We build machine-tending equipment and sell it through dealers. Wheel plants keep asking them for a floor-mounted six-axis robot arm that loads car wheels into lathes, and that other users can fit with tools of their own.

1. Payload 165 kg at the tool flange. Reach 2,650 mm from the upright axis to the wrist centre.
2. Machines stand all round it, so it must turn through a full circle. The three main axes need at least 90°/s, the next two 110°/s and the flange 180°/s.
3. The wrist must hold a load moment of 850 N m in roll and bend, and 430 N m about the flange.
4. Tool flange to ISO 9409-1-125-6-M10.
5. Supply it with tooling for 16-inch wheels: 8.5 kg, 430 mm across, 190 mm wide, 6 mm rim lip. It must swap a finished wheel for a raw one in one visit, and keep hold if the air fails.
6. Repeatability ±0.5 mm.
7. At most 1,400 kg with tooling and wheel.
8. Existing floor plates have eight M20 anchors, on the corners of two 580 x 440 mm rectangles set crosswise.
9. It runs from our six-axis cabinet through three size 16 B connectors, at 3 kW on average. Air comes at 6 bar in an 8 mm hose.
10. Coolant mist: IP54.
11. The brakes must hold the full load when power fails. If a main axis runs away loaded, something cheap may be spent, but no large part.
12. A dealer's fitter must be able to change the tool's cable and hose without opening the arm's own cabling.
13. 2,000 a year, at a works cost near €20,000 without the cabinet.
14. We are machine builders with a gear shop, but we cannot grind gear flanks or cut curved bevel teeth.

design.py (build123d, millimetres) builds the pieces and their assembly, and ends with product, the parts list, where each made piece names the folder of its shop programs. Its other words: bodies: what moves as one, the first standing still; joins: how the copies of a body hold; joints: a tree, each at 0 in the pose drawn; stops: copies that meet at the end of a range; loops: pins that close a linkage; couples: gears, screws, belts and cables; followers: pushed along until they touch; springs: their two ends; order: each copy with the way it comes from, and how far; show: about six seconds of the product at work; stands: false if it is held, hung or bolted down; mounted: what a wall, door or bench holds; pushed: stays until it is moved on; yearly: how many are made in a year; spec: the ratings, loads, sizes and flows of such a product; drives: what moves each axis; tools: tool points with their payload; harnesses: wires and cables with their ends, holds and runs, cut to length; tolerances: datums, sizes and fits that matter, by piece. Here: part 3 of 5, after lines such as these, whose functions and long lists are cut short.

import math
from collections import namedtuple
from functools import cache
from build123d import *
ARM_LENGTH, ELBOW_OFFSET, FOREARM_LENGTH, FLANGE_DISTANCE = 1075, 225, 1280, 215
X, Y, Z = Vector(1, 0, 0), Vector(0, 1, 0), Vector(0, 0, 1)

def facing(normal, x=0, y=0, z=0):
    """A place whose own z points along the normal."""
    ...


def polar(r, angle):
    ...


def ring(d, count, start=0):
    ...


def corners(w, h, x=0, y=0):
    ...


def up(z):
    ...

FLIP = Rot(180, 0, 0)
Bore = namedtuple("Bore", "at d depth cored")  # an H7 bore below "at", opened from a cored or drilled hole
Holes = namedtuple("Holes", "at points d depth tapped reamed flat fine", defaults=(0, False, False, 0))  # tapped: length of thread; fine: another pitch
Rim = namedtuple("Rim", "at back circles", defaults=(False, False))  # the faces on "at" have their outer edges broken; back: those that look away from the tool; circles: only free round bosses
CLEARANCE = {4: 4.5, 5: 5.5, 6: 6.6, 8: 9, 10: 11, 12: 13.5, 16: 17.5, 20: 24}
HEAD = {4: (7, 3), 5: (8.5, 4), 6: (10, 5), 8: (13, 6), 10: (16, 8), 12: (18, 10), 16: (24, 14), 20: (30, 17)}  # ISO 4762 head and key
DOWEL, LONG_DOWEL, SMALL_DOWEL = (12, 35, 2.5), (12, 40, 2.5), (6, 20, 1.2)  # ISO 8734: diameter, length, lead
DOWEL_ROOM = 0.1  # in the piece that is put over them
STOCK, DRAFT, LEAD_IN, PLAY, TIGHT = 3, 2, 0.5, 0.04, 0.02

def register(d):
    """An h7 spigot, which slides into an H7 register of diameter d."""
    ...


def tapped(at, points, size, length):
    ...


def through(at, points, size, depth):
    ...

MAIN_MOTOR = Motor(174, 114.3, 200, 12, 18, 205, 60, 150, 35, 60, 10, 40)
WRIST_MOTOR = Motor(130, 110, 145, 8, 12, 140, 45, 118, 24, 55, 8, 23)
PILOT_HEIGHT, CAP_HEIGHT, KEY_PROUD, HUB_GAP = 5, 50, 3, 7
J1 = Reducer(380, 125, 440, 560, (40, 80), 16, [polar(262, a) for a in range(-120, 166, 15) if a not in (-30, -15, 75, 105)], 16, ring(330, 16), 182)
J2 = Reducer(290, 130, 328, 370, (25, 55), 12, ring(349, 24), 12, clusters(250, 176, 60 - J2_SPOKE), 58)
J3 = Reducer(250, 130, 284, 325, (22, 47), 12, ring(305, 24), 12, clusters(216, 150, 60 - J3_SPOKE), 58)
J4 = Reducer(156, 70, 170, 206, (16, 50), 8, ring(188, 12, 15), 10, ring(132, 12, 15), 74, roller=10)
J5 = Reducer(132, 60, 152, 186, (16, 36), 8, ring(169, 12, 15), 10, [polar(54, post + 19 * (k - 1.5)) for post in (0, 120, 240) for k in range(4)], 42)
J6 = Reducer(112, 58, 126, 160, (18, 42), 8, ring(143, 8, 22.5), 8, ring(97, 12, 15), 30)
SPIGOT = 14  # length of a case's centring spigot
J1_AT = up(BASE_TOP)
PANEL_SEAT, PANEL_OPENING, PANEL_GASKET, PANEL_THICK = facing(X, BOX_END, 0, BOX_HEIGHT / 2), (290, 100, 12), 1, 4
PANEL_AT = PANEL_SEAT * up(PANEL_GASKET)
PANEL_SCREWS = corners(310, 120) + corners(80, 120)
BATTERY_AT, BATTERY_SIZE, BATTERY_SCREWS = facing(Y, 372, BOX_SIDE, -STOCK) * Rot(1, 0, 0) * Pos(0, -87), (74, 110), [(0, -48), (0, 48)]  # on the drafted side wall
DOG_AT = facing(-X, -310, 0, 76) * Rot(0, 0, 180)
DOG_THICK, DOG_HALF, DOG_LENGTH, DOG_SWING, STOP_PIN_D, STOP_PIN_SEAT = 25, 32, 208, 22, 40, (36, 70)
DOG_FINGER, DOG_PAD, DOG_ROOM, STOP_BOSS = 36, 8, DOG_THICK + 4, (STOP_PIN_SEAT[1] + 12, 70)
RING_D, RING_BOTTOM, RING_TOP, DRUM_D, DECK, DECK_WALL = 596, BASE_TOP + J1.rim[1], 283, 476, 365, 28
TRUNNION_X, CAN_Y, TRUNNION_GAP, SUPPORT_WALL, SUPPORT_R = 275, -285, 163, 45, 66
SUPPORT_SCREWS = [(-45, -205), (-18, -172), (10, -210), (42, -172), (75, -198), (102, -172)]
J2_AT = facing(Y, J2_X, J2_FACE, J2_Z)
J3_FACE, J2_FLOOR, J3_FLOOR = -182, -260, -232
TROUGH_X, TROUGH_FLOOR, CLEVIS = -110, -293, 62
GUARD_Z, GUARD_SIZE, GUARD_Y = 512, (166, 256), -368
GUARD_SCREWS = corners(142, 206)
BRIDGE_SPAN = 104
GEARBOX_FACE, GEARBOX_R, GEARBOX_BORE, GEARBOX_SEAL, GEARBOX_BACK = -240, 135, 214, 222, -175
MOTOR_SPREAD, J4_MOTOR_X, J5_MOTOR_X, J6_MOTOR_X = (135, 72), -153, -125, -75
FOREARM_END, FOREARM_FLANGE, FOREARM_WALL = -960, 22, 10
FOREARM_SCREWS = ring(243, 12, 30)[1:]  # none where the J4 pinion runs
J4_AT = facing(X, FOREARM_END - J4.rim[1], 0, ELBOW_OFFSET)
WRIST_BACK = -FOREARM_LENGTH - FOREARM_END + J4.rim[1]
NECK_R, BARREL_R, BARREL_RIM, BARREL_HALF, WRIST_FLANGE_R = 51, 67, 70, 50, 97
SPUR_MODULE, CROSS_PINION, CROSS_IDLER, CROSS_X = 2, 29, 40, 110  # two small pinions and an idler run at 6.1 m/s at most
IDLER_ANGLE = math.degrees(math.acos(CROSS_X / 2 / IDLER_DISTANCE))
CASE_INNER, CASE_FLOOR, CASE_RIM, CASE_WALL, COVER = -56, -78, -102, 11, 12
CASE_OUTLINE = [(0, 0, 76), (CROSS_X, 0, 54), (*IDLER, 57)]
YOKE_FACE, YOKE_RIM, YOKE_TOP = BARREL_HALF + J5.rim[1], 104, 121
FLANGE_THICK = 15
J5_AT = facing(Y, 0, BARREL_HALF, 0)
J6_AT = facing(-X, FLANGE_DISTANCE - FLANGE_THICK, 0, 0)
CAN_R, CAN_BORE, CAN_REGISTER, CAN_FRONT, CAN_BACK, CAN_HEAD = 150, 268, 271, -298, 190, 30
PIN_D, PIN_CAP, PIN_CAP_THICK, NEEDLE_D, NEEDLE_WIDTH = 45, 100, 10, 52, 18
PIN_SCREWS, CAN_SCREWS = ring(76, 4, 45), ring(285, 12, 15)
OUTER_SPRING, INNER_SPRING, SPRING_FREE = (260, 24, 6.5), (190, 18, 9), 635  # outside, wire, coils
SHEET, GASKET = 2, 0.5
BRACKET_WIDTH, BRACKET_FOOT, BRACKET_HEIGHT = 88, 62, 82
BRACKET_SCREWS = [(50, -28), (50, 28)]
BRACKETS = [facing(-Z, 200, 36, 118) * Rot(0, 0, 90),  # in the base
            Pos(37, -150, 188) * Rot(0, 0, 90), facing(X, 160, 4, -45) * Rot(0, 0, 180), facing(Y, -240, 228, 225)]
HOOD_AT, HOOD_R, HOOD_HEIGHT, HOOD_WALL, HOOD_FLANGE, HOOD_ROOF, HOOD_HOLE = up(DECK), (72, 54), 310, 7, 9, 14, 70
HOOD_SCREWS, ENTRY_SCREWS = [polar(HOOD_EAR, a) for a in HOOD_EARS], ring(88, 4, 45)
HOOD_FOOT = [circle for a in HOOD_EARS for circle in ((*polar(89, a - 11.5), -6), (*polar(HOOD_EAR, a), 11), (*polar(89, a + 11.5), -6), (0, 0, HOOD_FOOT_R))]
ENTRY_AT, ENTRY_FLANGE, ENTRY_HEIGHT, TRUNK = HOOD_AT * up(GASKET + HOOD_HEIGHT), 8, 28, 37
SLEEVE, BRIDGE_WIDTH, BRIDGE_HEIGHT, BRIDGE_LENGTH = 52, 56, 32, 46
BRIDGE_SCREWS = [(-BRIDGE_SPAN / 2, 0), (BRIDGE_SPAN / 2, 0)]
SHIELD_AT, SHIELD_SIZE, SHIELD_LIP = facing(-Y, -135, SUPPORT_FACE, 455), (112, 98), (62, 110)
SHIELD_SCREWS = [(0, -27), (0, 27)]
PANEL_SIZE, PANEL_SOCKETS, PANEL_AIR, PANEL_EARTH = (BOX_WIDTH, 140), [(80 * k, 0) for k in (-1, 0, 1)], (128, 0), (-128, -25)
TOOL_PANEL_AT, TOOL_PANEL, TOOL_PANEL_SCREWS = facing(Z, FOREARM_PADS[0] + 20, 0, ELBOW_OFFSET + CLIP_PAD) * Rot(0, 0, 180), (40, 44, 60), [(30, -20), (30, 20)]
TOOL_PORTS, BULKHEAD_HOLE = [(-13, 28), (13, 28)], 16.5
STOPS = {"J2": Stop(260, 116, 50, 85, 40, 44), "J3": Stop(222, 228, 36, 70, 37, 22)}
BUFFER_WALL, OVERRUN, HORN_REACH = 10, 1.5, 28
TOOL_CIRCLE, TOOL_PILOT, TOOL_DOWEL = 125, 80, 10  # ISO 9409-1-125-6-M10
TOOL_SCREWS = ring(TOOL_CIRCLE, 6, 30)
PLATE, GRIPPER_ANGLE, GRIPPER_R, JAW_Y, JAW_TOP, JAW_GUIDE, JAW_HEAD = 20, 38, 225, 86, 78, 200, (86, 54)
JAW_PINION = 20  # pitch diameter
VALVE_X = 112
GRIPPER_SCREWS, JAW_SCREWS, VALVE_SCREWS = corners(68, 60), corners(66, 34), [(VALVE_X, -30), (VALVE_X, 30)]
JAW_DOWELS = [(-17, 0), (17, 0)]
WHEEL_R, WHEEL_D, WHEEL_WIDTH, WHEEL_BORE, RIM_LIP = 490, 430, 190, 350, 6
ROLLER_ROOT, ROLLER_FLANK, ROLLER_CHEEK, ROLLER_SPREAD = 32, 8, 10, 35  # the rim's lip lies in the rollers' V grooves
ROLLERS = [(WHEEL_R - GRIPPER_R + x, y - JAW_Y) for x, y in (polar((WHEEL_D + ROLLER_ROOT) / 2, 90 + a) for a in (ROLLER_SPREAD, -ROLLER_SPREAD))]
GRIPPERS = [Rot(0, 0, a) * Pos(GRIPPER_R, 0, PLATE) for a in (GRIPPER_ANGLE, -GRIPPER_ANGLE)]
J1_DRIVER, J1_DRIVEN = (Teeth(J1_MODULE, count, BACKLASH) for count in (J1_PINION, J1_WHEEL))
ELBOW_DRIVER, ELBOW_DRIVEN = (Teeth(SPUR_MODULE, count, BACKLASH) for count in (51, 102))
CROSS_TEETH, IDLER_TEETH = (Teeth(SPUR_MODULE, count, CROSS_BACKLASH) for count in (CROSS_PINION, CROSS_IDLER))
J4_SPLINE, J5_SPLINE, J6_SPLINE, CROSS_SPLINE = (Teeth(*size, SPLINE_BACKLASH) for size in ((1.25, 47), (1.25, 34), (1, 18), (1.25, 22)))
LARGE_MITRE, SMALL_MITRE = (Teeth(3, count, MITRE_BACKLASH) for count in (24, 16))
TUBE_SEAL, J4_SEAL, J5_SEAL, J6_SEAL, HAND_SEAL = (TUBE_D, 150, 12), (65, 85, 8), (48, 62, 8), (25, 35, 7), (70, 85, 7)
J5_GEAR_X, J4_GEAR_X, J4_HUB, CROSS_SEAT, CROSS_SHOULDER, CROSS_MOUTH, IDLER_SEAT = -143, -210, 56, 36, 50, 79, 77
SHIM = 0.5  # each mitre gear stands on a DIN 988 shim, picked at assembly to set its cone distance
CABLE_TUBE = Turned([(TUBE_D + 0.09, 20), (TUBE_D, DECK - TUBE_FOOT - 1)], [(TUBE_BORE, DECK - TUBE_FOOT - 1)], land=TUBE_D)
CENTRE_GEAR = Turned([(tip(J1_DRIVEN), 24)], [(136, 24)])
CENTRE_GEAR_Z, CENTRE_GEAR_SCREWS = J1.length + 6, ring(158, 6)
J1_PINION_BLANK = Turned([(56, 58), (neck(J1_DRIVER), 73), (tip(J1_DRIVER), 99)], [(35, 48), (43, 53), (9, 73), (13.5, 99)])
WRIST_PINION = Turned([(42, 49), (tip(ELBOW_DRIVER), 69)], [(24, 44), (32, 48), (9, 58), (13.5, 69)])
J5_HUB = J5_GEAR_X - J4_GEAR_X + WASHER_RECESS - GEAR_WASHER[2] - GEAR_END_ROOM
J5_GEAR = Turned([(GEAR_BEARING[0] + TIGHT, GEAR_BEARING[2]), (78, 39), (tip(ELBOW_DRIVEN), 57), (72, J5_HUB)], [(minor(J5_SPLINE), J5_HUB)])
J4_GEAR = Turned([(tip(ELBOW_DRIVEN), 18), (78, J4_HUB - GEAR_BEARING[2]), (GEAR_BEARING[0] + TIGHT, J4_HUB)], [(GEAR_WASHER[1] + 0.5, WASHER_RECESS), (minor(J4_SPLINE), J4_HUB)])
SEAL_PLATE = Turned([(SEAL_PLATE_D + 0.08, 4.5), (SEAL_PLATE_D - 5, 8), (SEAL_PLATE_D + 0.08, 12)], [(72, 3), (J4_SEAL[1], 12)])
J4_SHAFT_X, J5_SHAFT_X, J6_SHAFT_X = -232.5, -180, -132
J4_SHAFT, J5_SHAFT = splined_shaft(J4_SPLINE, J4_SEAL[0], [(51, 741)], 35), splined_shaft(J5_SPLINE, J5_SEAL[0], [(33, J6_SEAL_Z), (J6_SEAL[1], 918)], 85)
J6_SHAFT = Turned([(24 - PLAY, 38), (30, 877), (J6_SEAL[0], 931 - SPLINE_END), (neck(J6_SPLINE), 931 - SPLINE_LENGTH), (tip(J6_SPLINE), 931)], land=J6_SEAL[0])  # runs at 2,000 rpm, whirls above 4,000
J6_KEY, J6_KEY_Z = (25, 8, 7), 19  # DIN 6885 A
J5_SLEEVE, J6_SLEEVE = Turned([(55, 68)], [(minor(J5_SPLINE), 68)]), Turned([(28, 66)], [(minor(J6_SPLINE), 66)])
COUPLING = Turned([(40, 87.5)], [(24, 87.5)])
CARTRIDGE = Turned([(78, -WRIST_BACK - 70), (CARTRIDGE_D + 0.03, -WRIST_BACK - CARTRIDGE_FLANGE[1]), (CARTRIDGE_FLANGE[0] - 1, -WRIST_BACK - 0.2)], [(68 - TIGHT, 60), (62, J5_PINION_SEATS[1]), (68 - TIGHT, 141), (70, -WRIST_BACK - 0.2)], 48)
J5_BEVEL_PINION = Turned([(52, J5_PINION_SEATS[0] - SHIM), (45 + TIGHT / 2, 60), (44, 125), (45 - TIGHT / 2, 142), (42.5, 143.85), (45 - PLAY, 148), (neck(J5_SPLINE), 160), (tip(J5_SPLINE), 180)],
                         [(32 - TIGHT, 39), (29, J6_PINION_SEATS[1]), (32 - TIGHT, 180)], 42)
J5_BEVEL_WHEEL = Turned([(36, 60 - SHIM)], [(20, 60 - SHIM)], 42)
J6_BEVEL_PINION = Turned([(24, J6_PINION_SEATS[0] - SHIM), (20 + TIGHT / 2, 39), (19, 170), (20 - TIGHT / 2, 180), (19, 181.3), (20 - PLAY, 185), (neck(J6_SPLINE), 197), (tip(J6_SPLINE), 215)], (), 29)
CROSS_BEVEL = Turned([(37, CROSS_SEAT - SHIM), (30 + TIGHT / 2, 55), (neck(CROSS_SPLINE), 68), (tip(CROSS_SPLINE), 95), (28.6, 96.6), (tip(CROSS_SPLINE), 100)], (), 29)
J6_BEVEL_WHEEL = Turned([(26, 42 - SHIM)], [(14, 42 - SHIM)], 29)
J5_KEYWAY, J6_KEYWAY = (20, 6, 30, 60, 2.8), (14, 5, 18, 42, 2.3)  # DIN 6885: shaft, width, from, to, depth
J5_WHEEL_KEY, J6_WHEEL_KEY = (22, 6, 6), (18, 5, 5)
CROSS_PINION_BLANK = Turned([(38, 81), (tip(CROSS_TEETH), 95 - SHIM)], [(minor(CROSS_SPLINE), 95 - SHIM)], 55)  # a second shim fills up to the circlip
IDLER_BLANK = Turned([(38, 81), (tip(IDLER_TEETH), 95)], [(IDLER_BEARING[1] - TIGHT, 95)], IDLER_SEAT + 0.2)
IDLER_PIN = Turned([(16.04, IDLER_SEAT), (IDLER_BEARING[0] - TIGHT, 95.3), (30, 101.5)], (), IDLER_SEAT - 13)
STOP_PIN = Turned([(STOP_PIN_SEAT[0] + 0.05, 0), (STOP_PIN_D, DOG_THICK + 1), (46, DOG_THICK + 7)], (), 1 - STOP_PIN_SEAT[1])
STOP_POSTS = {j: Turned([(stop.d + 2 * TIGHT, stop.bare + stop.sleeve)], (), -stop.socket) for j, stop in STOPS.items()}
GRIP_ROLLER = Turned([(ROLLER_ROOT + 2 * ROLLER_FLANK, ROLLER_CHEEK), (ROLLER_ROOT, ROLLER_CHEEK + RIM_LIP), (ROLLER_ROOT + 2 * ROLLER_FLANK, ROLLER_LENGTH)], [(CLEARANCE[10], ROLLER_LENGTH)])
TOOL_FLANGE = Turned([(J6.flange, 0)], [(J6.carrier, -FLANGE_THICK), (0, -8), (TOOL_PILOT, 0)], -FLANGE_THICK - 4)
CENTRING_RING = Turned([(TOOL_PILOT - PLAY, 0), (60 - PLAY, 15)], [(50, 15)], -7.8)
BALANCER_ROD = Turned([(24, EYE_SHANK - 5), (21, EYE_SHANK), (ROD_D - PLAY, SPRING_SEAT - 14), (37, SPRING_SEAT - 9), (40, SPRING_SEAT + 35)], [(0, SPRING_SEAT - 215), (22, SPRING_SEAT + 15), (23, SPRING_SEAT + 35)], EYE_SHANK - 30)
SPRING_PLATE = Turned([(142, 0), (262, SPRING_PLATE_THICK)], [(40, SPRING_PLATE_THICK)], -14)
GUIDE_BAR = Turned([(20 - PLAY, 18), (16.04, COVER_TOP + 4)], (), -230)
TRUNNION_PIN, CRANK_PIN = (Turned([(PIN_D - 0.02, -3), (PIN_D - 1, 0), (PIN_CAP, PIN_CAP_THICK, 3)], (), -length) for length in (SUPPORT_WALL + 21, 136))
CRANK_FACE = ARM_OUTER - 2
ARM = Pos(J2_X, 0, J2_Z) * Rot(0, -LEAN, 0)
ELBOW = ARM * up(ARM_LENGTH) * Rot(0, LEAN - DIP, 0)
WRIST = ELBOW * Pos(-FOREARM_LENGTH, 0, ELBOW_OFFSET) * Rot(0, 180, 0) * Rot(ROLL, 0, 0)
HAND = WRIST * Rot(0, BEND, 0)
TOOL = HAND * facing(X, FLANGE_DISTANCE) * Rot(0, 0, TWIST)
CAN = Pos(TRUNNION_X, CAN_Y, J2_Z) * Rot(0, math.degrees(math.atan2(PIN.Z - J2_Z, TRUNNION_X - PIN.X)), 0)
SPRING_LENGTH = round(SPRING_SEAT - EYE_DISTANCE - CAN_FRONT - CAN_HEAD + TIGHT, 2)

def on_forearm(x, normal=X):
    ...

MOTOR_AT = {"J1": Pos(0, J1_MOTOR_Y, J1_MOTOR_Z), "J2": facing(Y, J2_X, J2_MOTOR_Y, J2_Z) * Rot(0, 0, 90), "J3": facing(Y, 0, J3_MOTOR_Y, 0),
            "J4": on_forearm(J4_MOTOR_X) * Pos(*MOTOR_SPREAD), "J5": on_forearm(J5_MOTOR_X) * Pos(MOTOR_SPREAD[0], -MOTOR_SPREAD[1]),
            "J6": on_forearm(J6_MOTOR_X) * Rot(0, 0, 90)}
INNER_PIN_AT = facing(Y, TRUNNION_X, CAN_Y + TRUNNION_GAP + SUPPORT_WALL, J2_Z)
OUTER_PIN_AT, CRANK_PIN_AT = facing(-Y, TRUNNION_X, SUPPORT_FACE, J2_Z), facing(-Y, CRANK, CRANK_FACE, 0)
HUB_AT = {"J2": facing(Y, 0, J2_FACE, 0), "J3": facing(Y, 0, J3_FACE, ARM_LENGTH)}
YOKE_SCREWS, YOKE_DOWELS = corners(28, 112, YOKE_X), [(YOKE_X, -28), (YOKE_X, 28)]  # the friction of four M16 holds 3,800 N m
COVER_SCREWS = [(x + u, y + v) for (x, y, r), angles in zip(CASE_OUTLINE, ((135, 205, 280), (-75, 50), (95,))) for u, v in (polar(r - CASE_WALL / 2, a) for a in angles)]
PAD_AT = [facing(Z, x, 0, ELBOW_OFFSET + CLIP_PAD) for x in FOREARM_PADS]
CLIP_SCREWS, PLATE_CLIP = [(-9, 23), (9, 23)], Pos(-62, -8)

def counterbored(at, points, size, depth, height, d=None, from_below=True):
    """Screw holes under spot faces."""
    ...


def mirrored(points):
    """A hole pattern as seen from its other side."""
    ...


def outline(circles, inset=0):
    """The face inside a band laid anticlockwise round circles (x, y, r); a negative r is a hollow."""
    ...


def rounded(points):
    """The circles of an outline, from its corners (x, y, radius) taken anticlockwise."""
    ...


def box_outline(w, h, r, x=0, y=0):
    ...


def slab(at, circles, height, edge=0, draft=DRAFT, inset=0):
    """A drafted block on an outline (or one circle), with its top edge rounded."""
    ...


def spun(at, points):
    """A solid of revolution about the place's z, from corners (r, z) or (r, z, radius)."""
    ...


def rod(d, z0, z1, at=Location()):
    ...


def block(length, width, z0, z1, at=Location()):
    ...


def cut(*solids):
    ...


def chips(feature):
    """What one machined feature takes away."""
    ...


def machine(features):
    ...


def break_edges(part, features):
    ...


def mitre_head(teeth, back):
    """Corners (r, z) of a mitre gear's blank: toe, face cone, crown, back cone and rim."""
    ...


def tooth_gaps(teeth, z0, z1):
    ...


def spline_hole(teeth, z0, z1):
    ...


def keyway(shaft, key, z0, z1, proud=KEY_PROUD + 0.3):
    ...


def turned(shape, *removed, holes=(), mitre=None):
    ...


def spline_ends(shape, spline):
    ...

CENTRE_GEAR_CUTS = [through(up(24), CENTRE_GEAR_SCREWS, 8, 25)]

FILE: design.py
TOOL_FLANGE_CUTS = [Holes(up(0), J6.holes, 14, 8.5, flat=True), through(up(-8.5), J6.holes, 8, 8), Holes(up(0), TOOL_SCREWS, 10, 26, 22), Holes(up(0), [(TOOL_CIRCLE / 2, 0)], TOOL_DOWEL, 12, reamed=True)]
PIN_CUTS = [Holes(up(PIN_CAP_THICK), PIN_SCREWS, 11, 6, flat=True), through(up(4), PIN_SCREWS, 6, 5)]
POST_CUTS = {j: [tapped(up(stop.bare + stop.sleeve), [(0, 0)], 12, 18)] for j, stop in STOPS.items()}  # for the puller that draws a bent post
STOP_PIN_CUTS = [tapped(up(STOP_PIN.outside[-1][1]), [(0, 0)], 16, 20)]  # for the puller that draws the pin out of a bent dog
# Grease goes from a nipple in each pin's cap to the closed side of its needles, and leaves under their seal
TRUNNION_WAYS = [Holes(up(PIN_CAP_THICK), [(0, 0)], 8, PIN_CAP_THICK - TRUNNION_PIN.start + 2, 9, fine=1)]
CRANK_WAYS = [Holes(up(PIN_CAP_THICK), [(0, 0)], 8, PIN_CAP_THICK + CAN_Y - CRANK_FACE + 3, 9, fine=1), Holes(facing(X, PIN_D / 2, 0, CRANK_FACE - CAN_Y), [(0, 0)], 4, PIN_D + 1)]


def make_cable_tube():
    return turned(CABLE_TUBE)


def make_centre_gear():
    return turned(CENTRE_GEAR, tooth_gaps(J1_DRIVEN, 0, 24), holes=CENTRE_GEAR_CUTS)


def make_j1_pinion():
    return turned(J1_PINION_BLANK, tooth_gaps(J1_DRIVER, 73, 99), keyway(MAIN_MOTOR.shaft, MAIN_MOTOR.key, 0, 49))


def make_wrist_pinion():
    return turned(WRIST_PINION, tooth_gaps(ELBOW_DRIVER, 49, 69), keyway(WRIST_MOTOR.shaft, WRIST_MOTOR.key, 0, 45))


def make_j4_gear():
    return turned(J4_GEAR, tooth_gaps(ELBOW_DRIVEN, 0, 18), spline_hole(J4_SPLINE, 0, J4_HUB))


def make_j5_gear():
    return turned(J5_GEAR, tooth_gaps(ELBOW_DRIVEN, 39, 57), spline_hole(J5_SPLINE, 0, J5_HUB))


def make_j4_shaft():
    return turned(J4_SHAFT, *spline_ends(J4_SHAFT, J4_SPLINE))


def make_j5_shaft():
    return turned(J5_SHAFT, *spline_ends(J5_SHAFT, J5_SPLINE))


J6_KEY_AT = facing(X, WRIST_MOTOR.shaft / 2 + KEY_PROUD - J6_KEY[2], 0, J6_KEY_Z)


def make_key(size=J6_KEY):
    with BuildPart() as key:
        with BuildSketch():
            SlotOverall(*size[:2], rotation=90)
        extrude(amount=size[2])
    return key.part


def make_j6_shaft():
    return turned(J6_SHAFT, spline_ends(J6_SHAFT, J6_SPLINE)[1], J6_KEY_AT * make_key())


def make_j5_sleeve():
    return turned(J5_SLEEVE, spline_hole(J5_SPLINE, 0, 68))


def make_j6_sleeve():
    return turned(J6_SLEEVE, spline_hole(J6_SPLINE, 0, 66))


def make_coupling():
    return turned(COUPLING, keyway(WRIST_MOTOR.shaft, WRIST_MOTOR.key, 0, 88))


def make_bearing_cartridge():
    return turned(CARTRIDGE)


def make_j5_bevel_pinion():
    return turned(J5_BEVEL_PINION, tooth_gaps(J5_SPLINE, 160, 180), mitre=LARGE_MITRE)


def make_j5_bevel_wheel():
    return turned(J5_BEVEL_WHEEL, keyway(*J5_KEYWAY), mitre=LARGE_MITRE)


def make_j6_bevel_pinion():
    return turned(J6_BEVEL_PINION, tooth_gaps(J6_SPLINE, 197, 215), mitre=SMALL_MITRE)


def make_cross_bevel_gear():
    return turned(CROSS_BEVEL, tooth_gaps(CROSS_SPLINE, 68, 100), mitre=SMALL_MITRE)


def make_j6_bevel_wheel():
    return turned(J6_BEVEL_WHEEL, keyway(*J6_KEYWAY), mitre=SMALL_MITRE)


def make_cross_pinion():
    return turned(CROSS_PINION_BLANK, tooth_gaps(CROSS_TEETH, 81, 95), spline_hole(CROSS_SPLINE, 55, 95))


def make_cross_idler():
    return turned(IDLER_BLANK, tooth_gaps(IDLER_TEETH, 81, 95))


def make_idler_pin():
    return turned(IDLER_PIN)


def make_seal_plate():
    return turned(SEAL_PLATE)


def make_stop_pin():
    return turned(STOP_PIN, holes=STOP_PIN_CUTS)


def make_stop_post(j):
    return turned(STOP_POSTS[j], holes=POST_CUTS[j])

def make_grip_roller():
    r, low, high, flank = ROLLER_ROOT / 2, ROLLER_CHEEK, ROLLER_CHEEK + RIM_LIP, ROLLER_FLANK + 1
    return turned(GRIP_ROLLER, spun(Location(), [(r, low), (r + flank, low - flank), (r + flank, high + flank), (r, high)]))


def make_tool_flange():
    return turned(TOOL_FLANGE, holes=TOOL_FLANGE_CUTS)


def make_centring_ring():
    return turned(CENTRING_RING)


def make_balancer_rod():
    return turned(BALANCER_ROD)


def make_spring_plate():
    return turned(SPRING_PLATE)


def make_guide_bar():
    return turned(GUIDE_BAR)


def make_trunnion_pin():
    return turned(TRUNNION_PIN, holes=PIN_CUTS + TRUNNION_WAYS)


def make_crank_pin():
    return turned(CRANK_PIN, holes=PIN_CUTS + CRANK_WAYS)


def bush(bore, outside, length):
    with BuildPart() as piece:
        with BuildSketch():
            Circle(outside / 2)
            Circle(bore / 2, mode=Mode.SUBTRACT)
        extrude(amount=length)
    return piece.part


def make_outer_spring():
    return bush(OUTER_SPRING[0] - 2 * OUTER_SPRING[1], OUTER_SPRING[0], SPRING_LENGTH)


def make_inner_spring():
    return bush(INNER_SPRING[0] - 2 * INNER_SPRING[1], INNER_SPRING[0], SPRING_LENGTH)


# ================================================================ sheet and plate
def plate(circles, thickness, holes, windows=()):
    with BuildPart() as piece:
        with BuildSketch():
            add(outline(circles))
            for d, points in holes:
                with Locations(*points):
                    Circle(d / 2, mode=Mode.SUBTRACT)
            for window in windows:
                add(outline(window), mode=Mode.SUBTRACT)
        extrude(amount=thickness)
    return piece.part


def make_harness_guard():
    return plate(box_outline(*GUARD_SIZE, 6), SHEET, [(CLEARANCE[6], GUARD_SCREWS)])


SOCKET_SCREWS, SOCKET_WINDOW, SOCKET_FLANGE = corners(32, 103), (35, 82), 4  # bulkhead housing of size 16 B
SOCKET_LEVERS = 57
PANEL_CUTS = [tapped(Pos(*at, PANEL_THICK), SOCKET_SCREWS, 4, PANEL_THICK + 2) for at in PANEL_SOCKETS]
PANEL_RIMS, PLATE_RIMS = [Rim(up(PANEL_THICK))], [Rim(up(PLATE)), Rim(FLIP)]


def panel_blank():
    holes = [(CLEARANCE[6], PANEL_SCREWS + [PANEL_EARTH]), (BULKHEAD_HOLE, [PANEL_AIR])]
    return plate(box_outline(*PANEL_SIZE, 6), PANEL_THICK, holes, [box_outline(*SOCKET_WINDOW, 1, *at) for at in PANEL_SOCKETS])


def make_connector_panel():
    with BuildPart() as panel:
        add(panel_blank())
        machine(PANEL_CUTS)
        break_edges(panel.part, PANEL_RIMS)
    return panel.part


GEAR_COVER_CUTS = [through(up(COVER), COVER_SCREWS, 5, COVER + 1), Holes(up(COVER), CLIP_SCREWS, 6, 9.5, 7.5)]  # the clamp's holes are blind: grease lies behind them


def make_gear_cover():
    with BuildPart() as cover:
        extrude(outline(CASE_OUTLINE), COVER, dir=Z)
        machine(GEAR_COVER_CUTS)
    return cover.part


def make_cover_gasket():
    return plate(CASE_OUTLINE, GASKET, [(CLEARANCE[5], COVER_SCREWS)], [[(x, y, r - CASE_WALL) for x, y, r in CASE_OUTLINE]])


def make_hood_gasket():
    return plate(HOOD_FOOT, GASKET, [(CLEARANCE[8], HOOD_SCREWS), (TUBE_SEAL[1] + 1, [(0, 0)])])


def make_panel_gasket():
    return plate(box_outline(*PANEL_SIZE, 6), PANEL_GASKET, [(CLEARANCE[6], PANEL_SCREWS)], [box_outline(*PANEL_OPENING)])


TOOL_PLATE_OUTLINE = [(0, 0, 80), (*polar(GRIPPER_R, -GRIPPER_ANGLE), 62), (255, 0, -70), (*polar(GRIPPER_R, GRIPPER_ANGLE), 62)]
TOOL_PLATE_CUTS = [Bore(up(PLATE), 60, PLATE + 1, 56), through(up(PLATE), TOOL_SCREWS, 10, PLATE + 1), Holes(up(PLATE), [(TOOL_CIRCLE / 2, 0)], TOOL_DOWEL + DOWEL_ROOM, PLATE + 1),
                   Holes(up(PLATE), [tuple((at * Pos(p)).position)[:2] for at in GRIPPERS for p in GRIPPER_SCREWS], 8, PLATE + 7, PLATE + 3),
                   tapped(up(PLATE), VALVE_SCREWS, 6, 12), tapped(PLATE_CLIP * up(PLATE), CLIP_SCREWS, 6, 12)]


def make_tool_plate():
    with BuildPart() as piece:
        extrude(outline(TOOL_PLATE_OUTLINE), PLATE, dir=Z)
        machine(TOOL_PLATE_CUTS)
        break_edges(piece.part, PLATE_RIMS)
    return piece.part


FINGER_OUTLINE = [(-35, -19, 8), (38, -7, 20), (185, 16, -60), (*ROLLERS[1], 20), (*ROLLERS[0], 26), (-35, 19, 8)]  # turned over for the other jaw
FINGER_CUTS = [through(up(PLATE), JAW_SCREWS, 8, PLATE + 1), Holes(up(PLATE), JAW_DOWELS, SMALL_DOWEL[0] + DOWEL_ROOM, PLATE + 1), tapped(up(PLATE), ROLLERS, 10, PLATE + 3)]


def make_finger():
    with BuildPart() as piece:
        extrude(outline(FINGER_OUTLINE), PLATE, dir=Z)
        machine(FINGER_CUTS)
        break_edges(piece.part, PLATE_RIMS)
    return piece.part


def make_stop_dog():
    half = [(DOG_HALF, -DOG_HALF, 1), (DOG_HALF, 110, 40), (DOG_FINGER / 2, DOG_LENGTH - DOG_FINGER - 3, 20), (DOG_FINGER / 2, DOG_LENGTH, 2)]
    _, *blade, _ = rounded(half + [(-x, y, r) for x, y, r in half[::-1]])
    return plate([(0, 0, DOG_HALF), *blade], DOG_THICK, [(STOP_PIN_D + 0.5, [(0, 0)])])


DOG_SLEEVE = (DOG_FINGER + 2 * DOG_PAD - 1, DOG_THICK + 2 * DOG_PAD - 1)


def make_dog_buffer():
    with BuildPart() as sleeve:
        with BuildSketch():
            Rectangle(*DOG_SLEEVE)
            offset(amount=-DOG_PAD, mode=Mode.SUBTRACT)
        extrude(amount=DOG_FINGER)
    return sleeve.part


def folded(points, width):
    """A bent strip along y, from the corners (x, z) or (x, z, radius) of its section."""
    with BuildPart() as strip:
        with BuildSketch(Plane.XZ) as section:
            add(Face(Wire.make_polygon([p[:2] for p in points])))
            for x, z, radius in (p for p in points if len(p) == 3):
                fillet(section.vertices().sort_by_distance((x, z, 0))[0], radius)
        extrude(amount=width / 2, both=True)
    return strip.part


def angle_strip(foot, height, width, t=SHEET):
    return folded([(0, 0, 2 * t), (foot, 0), (foot, t), (t, t, t), (t, height), (0, height)], width)


TIE_SLOT, TIE_HEIGHTS = (10, 4), (16, 72)


def make_harness_bracket():
    with BuildPart() as bracket:
        add(angle_strip(BRACKET_FOOT, BRACKET_HEIGHT, BRACKET_WIDTH))
        machine([through(up(SHEET), BRACKET_SCREWS, 6, SHEET)])
        with BuildSketch(Plane.YZ):
            with Locations(*[(0, z) for z in TIE_HEIGHTS]):
                SlotOverall(*TIE_SLOT)
        extrude(amount=SHEET, mode=Mode.SUBTRACT)
    return bracket.part


def make_tool_panel():
    with BuildPart() as panel:
        add(angle_strip(*TOOL_PANEL))
        machine([through(up(SHEET), TOOL_PANEL_SCREWS, 6, SHEET)])
        with BuildSketch(Plane.YZ):
            with Locations(*TOOL_PORTS):
                Circle(BULKHEAD_HOLE / 2)
        extrude(amount=SHEET, mode=Mode.SUBTRACT)
    return panel.part


BRIDGE_TOE = BRIDGE_SPAN / 2 + 10


def make_harness_clamp():
    w, h, t = BRIDGE_WIDTH / 2, BRIDGE_HEIGHT, SHEET
    half = [(w, h, t), (w, 0, 2 * t), (BRIDGE_TOE, 0), (BRIDGE_TOE, t), (w + t, t, t), (w + t, h + t, 2 * t)]
    with BuildPart() as clamp:
        add(folded(half + [(-x, *rest) for x, *rest in half[::-1]], BRIDGE_LENGTH))
        machine([through(up(SHEET), BRIDGE_SCREWS, 6, SHEET)])
    return clamp.part


SHIELD_EDGE = 12  # from the screws to the rear edge
SHIELD_TIE = facing(Y, SHIELD_EDGE - SHIELD_SIZE[0] + SHIELD_LIP[0] / 2, SHIELD_SIZE[1] / 2, -81)  # between two slots in the lip
SHIELD_SLOTS = 40


def make_harness_shield():
    (length, height), (lip, reach) = SHIELD_SIZE, SHIELD_LIP
    with BuildPart() as shield:
        add(Pos(SHIELD_EDGE - length + lip / 2, height / 2, SHEET) * Rot(0, 180, 0) * Rot(0, 0, -90) * angle_strip(height, reach, lip))
        add(block(length, height - 8, 0, SHEET, Pos(SHIELD_EDGE - length / 2, -4)))
        machine([through(up(SHEET), SHIELD_SCREWS, 6, SHEET)])
        with BuildSketch(Plane(SHIELD_TIE)):
            with GridLocations(0, SHIELD_SLOTS, 1, 2):
                SlotOverall(*TIE_SLOT)
        extrude(amount=-SHEET, mode=Mode.SUBTRACT)
    return shield.part


# ================================================================ bought parts
CORD, CORD_GROOVE = 3, (3.5, 2.5)  # O-rings and their grooves, wide and deep


def face_groove(d, z=0):
    return bush(d - CORD_GROOVE[0], d + CORD_GROOVE[0], CORD_GROOVE[1]).moved(up(z))


def o_ring(d):
    with BuildPart() as seal:
        Torus(d / 2, CORD / 2)
    return seal.part


@cache
def cap_screw(size, length):
    head, key = HEAD[size]
    with BuildPart() as screw:
        add(spun(Location(), [(0, -length), (size / 2 - 0.6, -length), (size / 2, 0.6 - length), (size / 2, 0), (head / 2, 0), (head / 2, 0.9 * size), (head / 2 - size / 10, size), (0, size)]))
        with BuildSketch(Plane.XY.offset(size)):
            RegularPolygon(key / 2, 6, major_radius=False)
        extrude(amount=-0.55 * size, mode=Mode.SUBTRACT)
    return screw.part


def octagon(across, z0, z1):
    with BuildPart() as prism:
        with BuildSketch(Plane.XY.offset(z0)) as section:
            RegularPolygon(across / 2, 8, major_radius=False, rotation=22.5)
            fillet(section.vertices(), across / 10)
        extrude(amount=z1 - z0)
    return prism.part


def power_socket(m):
    return facing(X, m.square / 2 + 16, 18, m.length - 24)


def encoder_socket(m):
    return facing(X, m.square / 2 - 6, -22, m.length + m.brake + CAP_HEIGHT / 2 + 4)


def frame_size(m):
    return m.circle - HEAD[m.screw][0] - 8


def motor_stator(m):
    with BuildPart() as stator:
        with BuildSketch() as flange:
            Rectangle(m.square, m.square)
            chamfer(flange.vertices(), m.square / 9)
        extrude(amount=m.flange)
        add([octagon(frame_size(m), m.flange, m.length), rod(m.pilot - PLAY, -PILOT_HEIGHT, 0), block(m.plug + 16, 46, -32, -12, power_socket(m)), rod(m.plug, -12, 0, power_socket(m))])
        cut(rod(m.shaft + 5.1, -PILOT_HEIGHT, m.length), rod(0.6 * m.square + 2, m.flange + 6, m.length - 10), face_groove(m.pilot + 9))
        machine([through(up(m.flange), ring(m.circle, 4, 45), m.screw, m.flange)])
    return stator.part


def motor_rotor(m):
    with BuildPart() as rotor:
        add([rod(m.shaft, -m.reach, 0), rod(m.shaft + 5, -HUB_GAP + 0.5, m.length + m.brake + 8), rod(0.6 * m.square, m.flange + 6.2, m.length - 10.2)])
        add(keyway(m.shaft, m.key - 0.02, 8 - m.reach, -HUB_GAP - 6, KEY_PROUD))
        machine([tapped(up(-m.reach) * FLIP, [(0, 0)], 8, 22)])
    return rotor.part


def motor_brake(m):
    with BuildPart() as brake:
        add(octagon(frame_size(m) - 2, m.length, m.length + m.brake))
        cut(rod(m.shaft + 6, m.length, m.length + m.brake))
    return brake.part


def motor_encoder(m):
    z = m.length + m.brake
    with BuildPart() as cap:
        add([octagon(m.cap, z, z + 14), slab(up(z + 14), [(0, 0, 53)], CAP_HEIGHT - 14, 10, 6)])
        add([block(30, 28, -m.square / 2 + 10, -8, encoder_socket(m)), rod(15, -8, 0, encoder_socket(m))])
        cut(rod(m.shaft + 6, z, z + 10))
    return cap.part


def main_bearing_land(r, play):
    """The carrier with the two races, or the ring of crossed rollers, that hold it in the case."""
    a, b, z0, z1 = register(r.carrier) / 2 + play, r.carrier / 2 - 3 + play, r.rim[0] + play, r.rim[1] - play
    middle, vee = sum(r.rim) / 2, r.roller / math.sqrt(2)
    race = [(a, middle - vee), (a + vee, middle), (a, middle + vee)] if r.roller else [(a, z0), (b, z0), (b, z1), (a, z1)]
    return spun(Location(), [(0, 0), (a, 0), *race, (a, r.length), (0, r.length)])


def reducer_case(r, threaded=False):
    end = r.rim[1] + SPIGOT
    with BuildPart() as case:
        add([rod(register(r.body), 9, end), rod(r.flange, *r.rim), rod(r.body - 14, 9, max(end, r.length - 8))])
        cut(main_bearing_land(r, 0.05), bush(r.body - 2 * CORD_GROOVE[1], r.body + 1, CORD_GROOVE[0]).moved(up(r.rim[1] + 4)))
        cut(*[rod(r.case_screw if threaded else CLEARANCE[r.case_screw], *r.rim, Pos(p)) for p in r.case_holes])
    return case.part


def carrier_grip(r):
    """A through-bolted carrier's thickness under the screw heads."""
    return r.length - r.screw - 2


def carrier_seal(r):
    """The ring lies between the grease and the screws that come from outside, or round those that end blind."""
    return next((d for other, d in ((J2, 125), (J3, 112), (J4, 110), (J6, 80)) if other is r), r.carrier - 7)


def reducer_carrier(r, threaded=True):
    with BuildPart() as carrier:
        add(main_bearing_land(r, 0))
        cut(rod(r.bore, 0, r.length), rod(r.bore + 8, 20, 30), face_groove(carrier_seal(r)))
        if threaded:
            machine([tapped(FLIP, mirrored(r.holes), r.screw, 2 * r.screw - 1)])
        else:
            cut(*[rod(CLEARANCE[r.screw], 0, r.length, Pos(p)) for p in r.holes])
            cut(*[rod(HEAD[r.screw][0] + 1, carrier_grip(r), r.length, Pos(p)) for p in r.holes])
    return carrier.part


def reducer_input(r, added=(), removed=(), start=14, end=None, captive=True):
    with BuildPart() as shaft:
        add([rod(r.bore - 0.1, start, end or r.length), *[rod(r.bore + 7.9, 20.1, 29.9)] * captive, *added])
        for solid in removed:
            cut(solid)
    return shaft.part


def motor_input(r, motor_face):
    """The input gear of J2 or J3, bored and keyed for the motor's shaft; it comes out with the motor."""
    m, end = MAIN_MOTOR, motor_face - HUB_GAP
    floor = motor_face - m.reach
    return reducer_input(r, removed=[rod(m.shaft, floor, end), keyway(m.shaft, m.key, floor, end), rod(9, 0, floor), rod(16, 0, floor - 20)], end=end, captive=False)


def key_seat(at, d, key, length):
    return at * facing(X, (d - key[2] - 1) / 2, 0, length / 2)


def bevel_input(r, at, d, key, length):
    """The input shaft of J5 or J6, whose keyed end stands on "at"."""
    start, end = (at.position.Z, r.length) if r is J5 else (14, at.position.Z)
    return reducer_input(r, [rod(d, 0, length, at)], [key_seat(at, d, key, length) * make_key(key), *chips(tapped(at * up(length), [(0, 0)], 6, 13))], start, end)


def bearing_ring(size, outer):
    """One ring of a ball bearing; the inner one carries the row of balls."""
    bore, d, width = size
    mid, section = (bore + d) / 4, (d - bore) / 2
    with BuildPart() as race:
        add(bush(d - 0.6 * section, d, width) if outer else bush(bore, bore + 0.6 * section, width))
        with Locations((0, 0, width / 2)):
            Torus(mid, 0.28 * section + 0.03 * outer, mode=Mode.SUBTRACT if outer else Mode.ADD)
    return race.part


def circlip(bore, outside, thickness):
    with BuildPart() as clip:
        add(bush(bore, outside, thickness))
        cut(block(outside, 4, 0, thickness, Pos(outside / 2, 0)))
    return clip.part


def shaft_circlip(thickness, lug, back, hole, wide, groove, gap):
    """DIN 471, sprung into its groove."""
    inner, across = groove / 2, gap / 2 + wide / 2
    down = math.sqrt((inner + lug - hole) ** 2 - across ** 2)
    with BuildPart() as clip:
        with BuildSketch() as flat:
            with Locations((0, 0.2 * back)):
                Circle(inner + 0.8 * back)
            with Locations((-across, -0.6 * inner), (across, -0.6 * inner)):
                Rectangle(wide, inner + lug, align=(Align.CENTER, Align.MAX))
            Circle(inner + lug, mode=Mode.INTERSECT)
            Circle(inner, mode=Mode.SUBTRACT)
            Rectangle(gap, inner + 2 * lug, align=(Align.CENTER, Align.MAX), mode=Mode.SUBTRACT)
            fillet(flat.vertices(), 0.15 * back)
            with Locations((-across, -down), (across, -down)):
                Circle(hole / 2, mode=Mode.SUBTRACT)
        extrude(amount=thickness)
    return clip.part


def bore_circlip(thickness, lug, back, hole, groove, gap):
    """DIN 472, sprung into its groove."""
    outer, across = groove / 2, gap / 2 + hole
    reach = outer - lug + hole
    turn = math.asin(across / reach)
    with BuildPart() as clip:
        with BuildSketch() as flat:
            Circle(outer + back)
            with Locations((0, -0.2 * back)):
                Circle(outer - 0.8 * back, mode=Mode.SUBTRACT)
            with Locations(Rot(0, 0, math.degrees(turn)) * Pos(-gap / 4, -outer)):
                Rectangle(2 * hole + gap / 2, 2 * lug)
            mirror(about=Plane.YZ)
            Circle(outer, mode=Mode.INTERSECT)
            Rectangle(gap, groove, align=(Align.CENTER, Align.MAX), mode=Mode.SUBTRACT)
            fillet(flat.vertices(), 0.2 * back)
            with Locations(*[(side * across, -reach * math.cos(turn)) for side in (-1, 1)]):
                Circle(hole / 2, mode=Mode.SUBTRACT)
        extrude(amount=thickness)
    return clip.part


def lip_seal(d, outside, width, under=0):
    """Its air side lies on z = 0; the lip follows a shaft that is ground under size."""
    d -= under
    section = [(0.15, 0), (0.95, 0), (1, 0.1), (1, 0.9), (0.95, 1), (0.8, 1), (0.8, 0.25), (0.3, 0.25), (0.25, 0.85), (0, 0.75), (0, 0.6)]
    with BuildPart() as seal:
        add(spun(Location(), [((d + across * (outside - d)) / 2, along * width) for across, along in section]))
    return seal.part


def shim(bore, outside):
    return bush(bore + 0.06, outside, SHIM)


def wave_spring(bore, outside, sheet, height):
    """Three waves, at their fitted height."""
    rims = [Edge.make_spline([(*polar(d / 2, a), (height - sheet) * math.cos(math.radians(1.5 * a)) ** 2) for a in range(0, 360, 10)], periodic=True) for d in (bore, outside)]
    with BuildPart() as spring:
        extrude(Face.make_surface_from_curves(*rims), amount=sheet, dir=Z)
    return spring.part


def make_stop_buffer(j):
    stop = STOPS[j]
    return bush(stop.d - 1, stop.d + 2 * BUFFER_WALL, stop.sleeve)


EARTH_NUT, LUG_PALM, LUG_BARREL, LUG_REACH, SPRING_WASHER = 5.2, 1.7, 8.5, 24, 1.6


def make_earth_lug():
    barrel = facing(X, z=LUG_BARREL / 2)
    with BuildPart() as lug:
        add([plate([(0, 0, 6), (9, 0, 4)], LUG_PALM, [(6.4, [(0, 0)])]), rod(LUG_BARREL, 10, LUG_REACH, barrel * Pos(0, 0.1))])
    return lug.part


def hexagon(across, z0, z1):
    with BuildPart() as prism:
        with BuildSketch(Plane.XY.offset(z0)):
            RegularPolygon(across / 2, 6, major_radius=False)
        extrude(amount=z1 - z0)
    return prism.part


def make_grease_nipple(size=6):
    """DIN 71412 A."""
    with BuildPart() as nipple:
        add(spun(Location(), [(0, -5.5), (size / 2 - 0.6, -5.5), (size / 2, -4.9), (size / 2, 1), (3, 3), (2.45, 4.4), (2.45, 5.8), (3.25, 6.8), (3.25, 7.9), (1.6, 10.5), (0, 10.5)]))
        add(hexagon(size + 1, 0, 3), rotation=(0, 0, 30))
        cut(rod(2, 10, 11), rod(2.5, -5.5, 3))
        with Locations((0, 0, 9.6)):
            Sphere(0.9)  # the ball that closes it
    return nipple.part


def make_grease_plug():
    with BuildPart() as plug:
        add(rod(14, -10, 0))
        cut(hexagon(7, -5, 0))
    return plug.part


def make_breather():
    with BuildPart() as breather:
        add([hexagon(17, 0, 5), rod(16, 5, 9), rod(12, -10, 0)])
    return breather.part


def dowel(d, length, lead):
    with BuildPart() as pin:
        add(spun(Location(), [(0, 0), (d / 2 - lead * math.tan(math.radians(15)), 0), (d / 2, lead), (d / 2, length, 0.08 * d), (0, length)]))
    return pin.part


def make_lock_nut():
    with BuildPart() as nut:
        add(bush(40, 58, 9))
        with PolarLocations(29, 4):
            Box(5, 6, 20, mode=Mode.SUBTRACT)
    return nut.part


def make_panel_socket():
    with BuildPart() as socket:
        add([slab(up(0), box_outline(43, 113, 5), SOCKET_FLANGE, draft=0), slab(up(SOCKET_FLANGE), box_outline(43, 93, 6), 24, 2, 0), block(34, 78, -18, 0)])
        for at in (Rot(0, 0, a) for a in (0, 180)):  # the two locking levers, swung open
            add([block(SOCKET_LEVERS, 44, 14, 24, at * Pos(0, 42)) - block(46, 44, 14, 24, at * Pos(0, 36)), rod(7, -25, 25, at * facing(X, 0, 25, 19))])
        cut(block(35, 84, 14, 28), *[rod(CLEARANCE[4], 0, SOCKET_FLANGE, Pos(p)) for p in SOCKET_SCREWS])
    return socket.part


def make_battery_box():
    with BuildPart() as box:
        add([slab(up(0), box_outline(*BATTERY_SIZE, 6), 8, draft=0), slab(up(8), box_outline(BATTERY_SIZE[0], 78, 12), 70, 4, 1)])
        cut(*[rod(CLEARANCE[5], 0, 8, Pos(p)) for p in BATTERY_SCREWS])
    return box.part


def make_cable_entry():
    with BuildPart() as entry:
        add(spun(Location(), [(TRUNK / 2, 0, 6), (HOOD_R[1] - 1, 0), (HOOD_R[1] - 1, ENTRY_FLANGE, 2), (HOOD_HOLE / 2, ENTRY_FLANGE), (HOOD_HOLE / 2, ENTRY_HEIGHT, 3), (TRUNK / 2, ENTRY_HEIGHT, 6)]))
        machine([through(up(ENTRY_FLANGE), ENTRY_SCREWS, 5, ENTRY_FLANGE)])
    return entry.part


def bulkhead(size, across, length):
    with BuildPart() as fitting:
        add([hexagon(across, 0, size / 2), rod(size, -length, size)])
    return fitting.part


def nut(size, across, height):
    with BuildPart() as piece:
        add(hexagon(across, 0, height))
        cut(rod(size, 0, height))
    return piece.part


HOSE_BUNDLE, CLIP_HALF, CLIP_FLARE, CLIP_FOOT = 21, 20, 3.5, 6
CLIP_AXIS = facing(X, z=HOSE_BUNDLE / 2 + CLIP_FLARE + 3)


def make_hose_clip():
    """Both mouths flare, so that the conduit leaves on a curve."""
    r, mouth = HOSE_BUNDLE / 2, HOSE_BUNDLE / 2 + CLIP_FLARE
    with BuildPart() as clip:
        add([rod(2 * mouth + 5, -CLIP_HALF, CLIP_HALF, CLIP_AXIS), block(32, 40, 0, CLIP_FOOT, Pos(0, 10))])
        cut(spun(CLIP_AXIS, [(0, -CLIP_HALF), (mouth, -CLIP_HALF), (r, -11, 45), (r, 11, 45), (mouth, CLIP_HALF), (0, CLIP_HALF)]))
        machine([through(up(CLIP_FOOT), CLIP_SCREWS, 6, CLIP_FOOT)])
    return clip.part


def jaw_guide(length, play, at):
    """The two jaws' slides run side by side, each with its foot under a ledge and its rack below."""
    return [block(21 + play, length, 26 - play / 2, 44 + play / 2, at * Pos(14.5, 0)), block(14 + play, length, 42, 60 + play, at * Pos(11, 0)),
            block(10 + play, length, 12 - play, 27, at * Pos(JAW_PINION / 2 + 5, 0))]


def make_gripper_pinion(play=0):
    """It runs between the two racks, so that the jaws move alike and centre the wheel."""
    with BuildPart() as pinion:
        add([rod(JAW_PINION - 0.1 + 4 * play, 13 - play, 25 + play), rod(6 + play, 5 - play, 33 + play)])
    return pinion.part


def make_gripper_body():
    with BuildPart() as body:
        add(slab(up(0), box_outline(90, 270, 6), 60, 3, 0))
        for solid in jaw_guide(300, 0.1, Location()) + jaw_guide(300, 0.1, Rot(0, 0, 180)) + [make_gripper_pinion(0.1)]:
            cut(solid)
        machine(counterbored(up(20), GRIPPER_SCREWS, 8, 21, 40))
    return body.part


def make_gripper_jaw():
    with BuildPart() as jaw:
        add([*jaw_guide(JAW_GUIDE, 0, Pos(0, (JAW_HEAD[1] - JAW_GUIDE) / 2)), block(14, JAW_HEAD[1], 59, 61, Pos(11, 0)), block(*JAW_HEAD, 60.5, JAW_TOP)])
        machine([tapped(up(JAW_TOP), JAW_SCREWS, 8, 17), Holes(up(JAW_TOP), JAW_DOWELS, SMALL_DOWEL[0], 12)])
    return jaw.part


def make_valve_block():
    with BuildPart() as valves:
        add(slab(up(0), box_outline(48, 80, 4, VALVE_X), 44, 2, 0))
        machine(counterbored(up(SHEET), VALVE_SCREWS, 6, SHEET + 1, 44))
    return valves.part


def make_wheel():
    """A 16 inch alloy wheel with five twin spokes; its back lies on z = 0."""
    r, b, w = WHEEL_D / 2, WHEEL_BORE / 2, WHEEL_WIDTH
    with BuildPart() as wheel:
        add(spun(Location(), [(b + 22, 0), (r, 0), (r, RIM_LIP), (r - 14, 8), (b + 5, 22), (b + 5, w - 50), (r - 16, w - 30), (r - 14, w - 8), (r, w - 6), (r, w), (r - 16, w), (r - 22, w - 10),
                              (70, w - 6), (30, w - 18), (30, w - 48), (75, w - 48), (90, w - 26), (b + 12, w - 28), (b, w - 46), (b, 14)]))
        with BuildSketch(Plane.XY.offset(w - 44)):
            with PolarLocations(0, 5):
                add(outline([(92, 0, 10), (152, -42, 14), (152, 42, 14)]))
            with PolarLocations(0, 5, 36):
                add(outline([(96, 0, 5), (160, 0, 12)]))
            with PolarLocations(56, 5):
                Circle(11)
        extrude(amount=50, mode=Mode.SUBTRACT)
    return wheel.part


# ================================================================ where the pieces stand
MAIN_AXES, WRIST_AXES = ("J1", "J2", "J3"), ("J4", "J5", "J6")
MOTORS = {j: at if j in ("J1", "J2") else ELBOW * at for j, at in MOTOR_AT.items()}
MESH = math.degrees(math.atan2(MOTOR_SPREAD[1], MOTOR_SPREAD[0])) * (1 + ELBOW_DRIVEN.count / ELBOW_DRIVER.count) + 180 + 180 / ELBOW_DRIVER.count
J5_CLOCK, J6_CLOCK = (Rot(0, 0, 180 / mitre.count) for mitre in (LARGE_MITRE, SMALL_MITRE))  # a tooth faces a gap
ROTORS = {**MOTORS, **{j: MOTORS[j] * Rot(0, 0, -90) for j in ("J1", "J2")},
          "J4": MOTORS["J4"] * Rot(0, 0, MESH), "J5": MOTORS["J5"] * Rot(0, 0, -MESH), "J6": ELBOW * on_forearm(J6_MOTOR_X, -X) * J6_CLOCK * FLIP}
HUBS = {j: at * up(-HUB_GAP) * FLIP for j, at in ROTORS.items()}
CASES = {"J1": J1_AT, "J2": J2_AT, "J3": ELBOW * facing(Y, 0, J3_FACE, 0), "J4": ELBOW * J4_AT, "J5": HAND * J5_AT, "J6": HAND * J6_AT}
CARRIERS = {"J1": J1_AT, "J2": ARM * HUB_AT["J2"], "J3": ARM * HUB_AT["J3"], "J4": WRIST * facing(-X, WRIST_BACK), "J5": WRIST * J5_AT, "J6": TOOL * up(-FLANGE_THICK) * FLIP}
REDUCERS = dict(zip(CASES, (J1, J2, J3, J4, J5, J6)))
APEX = ELBOW * on_forearm(-FOREARM_LENGTH)
J6_APEX = APEX * FLIP * J6_CLOCK * FLIP
J6_SHAFT_AT = ELBOW * on_forearm(J6_SHAFT_X, -X) * J6_CLOCK
J5_WHEEL_AT, J6_WHEEL_AT = WRIST * facing(Y) * J5_CLOCK, HAND * facing(X, CROSS_X) * J6_CLOCK
J5_INPUT_END, J6_INPUT_END = (up(10) * FLIP, 20, J5_WHEEL_KEY, 27), (up(48), 14, J6_WHEEL_KEY, 21.5)
INPUTS = {"J5": J5_WHEEL_AT * up(BARREL_HALF), "J6": J6_WHEEL_AT * up(FLANGE_DISTANCE - FLANGE_THICK - CROSS_X) * FLIP}
TOES = [at * up(mitre_head(mitre, 0)[0][1]) * FLIP for at, mitre in ((J5_WHEEL_AT, LARGE_MITRE), (J6_WHEEL_AT, SMALL_MITRE))]
CROSSES = [HAND * facing(-Y), HAND * facing(-Y, CROSS_X) * Rot(0, 0, 90)]
IDLER_CLOCK = Rot(0, 0, IDLER_ANGLE * (1 + CROSS_PINION / CROSS_IDLER) + 180 + 180 / CROSS_IDLER)
DOG = DOG_AT * Rot(0, 0, -DOG_SWING) * up(0.5)
PINS = [OUTER_PIN_AT, INNER_PIN_AT, ARM * CRANK_PIN_AT]
COVER_AT, CAN_END, GUARD_AT = HAND * facing(-Y, 0, CASE_RIM), CAN * facing(X, CAN_BACK), ARM * facing(-Y, TROUGH_X, GUARD_Y, GUARD_Z)
BRACKET_PLACES = BRACKETS[:1] + [ELBOW * at for at in BRACKETS[1:]]
BRACKET_NAMES = ["Harness bracket-1", "Harness bracket-2", "Motor cable bracket-1", "Motor cable bracket-2"]
CLIPS = [ELBOW * PAD_AT[1], COVER_AT * up(GASKET + COVER), TOOL * PLATE_CLIP * up(PLATE)]
SOCKETS = [PANEL_AT * Pos(x, y, PANEL_THICK) for x, y in PANEL_SOCKETS]
EARTH_AT = PANEL_AT * Pos(PANEL_EARTH) * Rot(0, 0, 90) * FLIP
TOOL_SOCKET, TOOL_AIR = (ELBOW * TOOL_PANEL_AT * facing(X, SHEET, *port) for port in TOOL_PORTS)
JAWS = [at * Rot(0, 0, a) * Pos(0, JAW_Y) for at in GRIPPERS for a in (0, 180)]
FINGERS = [TOOL * at * up(JAW_TOP + PLATE / 2) * Rot(a, 0, 0) * Pos(0, JAW_Y, -PLATE / 2) for at in GRIPPERS for a in (0, 180)]
ROLLER_PLACES = [TOOL * at * Pos(x, side * (JAW_Y + y), JAW_TOP) * FLIP for at in GRIPPERS for side in (1, -1) for x, y in ROLLERS]

FOREARM_SEATS = [ELBOW * on_forearm(GEARBOX_FACE - FOREARM_FLANGE, -X) * Pos(p) for p in mirrored(FOREARM_SCREWS)]
LINKS = {"base": Location(), "turret": Location(), "arm": ARM, "elbow": ELBOW, "forearm": ELBOW, "hand": HAND, "yoke": HAND}
WASHER, SEAL_Z = 3, CORD_GROOVE[1] / 2


def pattern(places, points):
    return [at * Pos(p) for at in (places if isinstance(places, list) else [places]) for p in points]


# Screws that go into aluminium are tightened as class 8.8 (M12: 80 N m, 42 kN), the forearm's on washers
SCREWS = {  # ISO 4762, class 12.9, set with thread lock in degreased joints, as is the balancer's rod in its eye: thread, length, places
    "J1 carrier screw": (16, 130, pattern(J1_AT * up(carrier_grip(J1)), J1.holes)),
    "J1 case screw": (16, 65, pattern(up(RING_TOP), J1.case_holes)),
    "Centre gear screw": (8, 35, pattern(J1_AT * up(CENTRE_GEAR_Z + 24), CENTRE_GEAR_SCREWS)),
    "J2 case screw": (12, 50, pattern(CASES["J2"] * up(J2.rim[0]) * FLIP, J2.case_holes)),
    "J2 hub screw": (12, 55, pattern(ARM * facing(-Y, 0, J2_FLOOR, 0), mirrored(J2.holes))),
    "J3 case screw": (12, 55, pattern(CASES["J3"] * up(J3.rim[0]) * FLIP, J3.case_holes)),
    "J3 hub screw": (12, 70, pattern(ARM * facing(-Y, 0, J3_FLOOR, ARM_LENGTH), mirrored(J3.holes))),
    "Forearm screw": (12, 50, [at * up(2.5) for at in FOREARM_SEATS]),
    "J4 case screw": (8, 55, pattern(CASES["J4"] * up(J4.rim[0]) * FLIP, J4.case_holes)),
    "Wrist screw": (10, 35, pattern(CARRIERS["J4"] * up(-20) * FLIP, J4.holes)),
    "J5 carrier screw": (J5.screw, 65, pattern(CARRIERS["J5"] * up(carrier_grip(J5)), J5.holes)),
    "J5 case screw": (8, 35, pattern(HAND * facing(Y, 0, YOKE_RIM), J5.case_holes)),
    "Yoke screw": (16, 45, pattern(HAND * facing(Y, 0, YOKE_RIM), YOKE_SCREWS)),
    "J6 case screw": (8, 40, pattern(CASES["J6"] * up(J6.rim[0]) * FLIP, J6.case_holes)),
    "Flange screw": (8, 20, pattern(TOOL * up(-8.5), J6.holes)),
    "Gear cover screw": (5, 20, pattern(COVER_AT * up(GASKET + COVER), COVER_SCREWS)),
    "Main motor screw": (12, 35, pattern([MOTORS[j] * up(MAIN_MOTOR.flange) for j in MAIN_AXES], ring(MAIN_MOTOR.circle, 4, 45))),
    "Wrist motor screw": (8, 25, pattern([MOTORS[j] * up(WRIST_MOTOR.flange) for j in WRIST_AXES], ring(WRIST_MOTOR.circle, 4, 45))),
    "Main draw bolt": (8, 35, [HUBS[j] * up(MAIN_MOTOR.reach - HUB_GAP + 20) for j in MAIN_AXES]),
    "Wrist draw bolt": (8, 25, [HUBS[j] * up(WRIST_MOTOR.reach - HUB_GAP + 10) for j in ("J4", "J5")]),
    "Bevel wheel screw": (6, 16, [at * up(WASHER) for at in TOES]),
    "Support screw": (16, 50, pattern(up(DECK + 28), SUPPORT_SCREWS)),
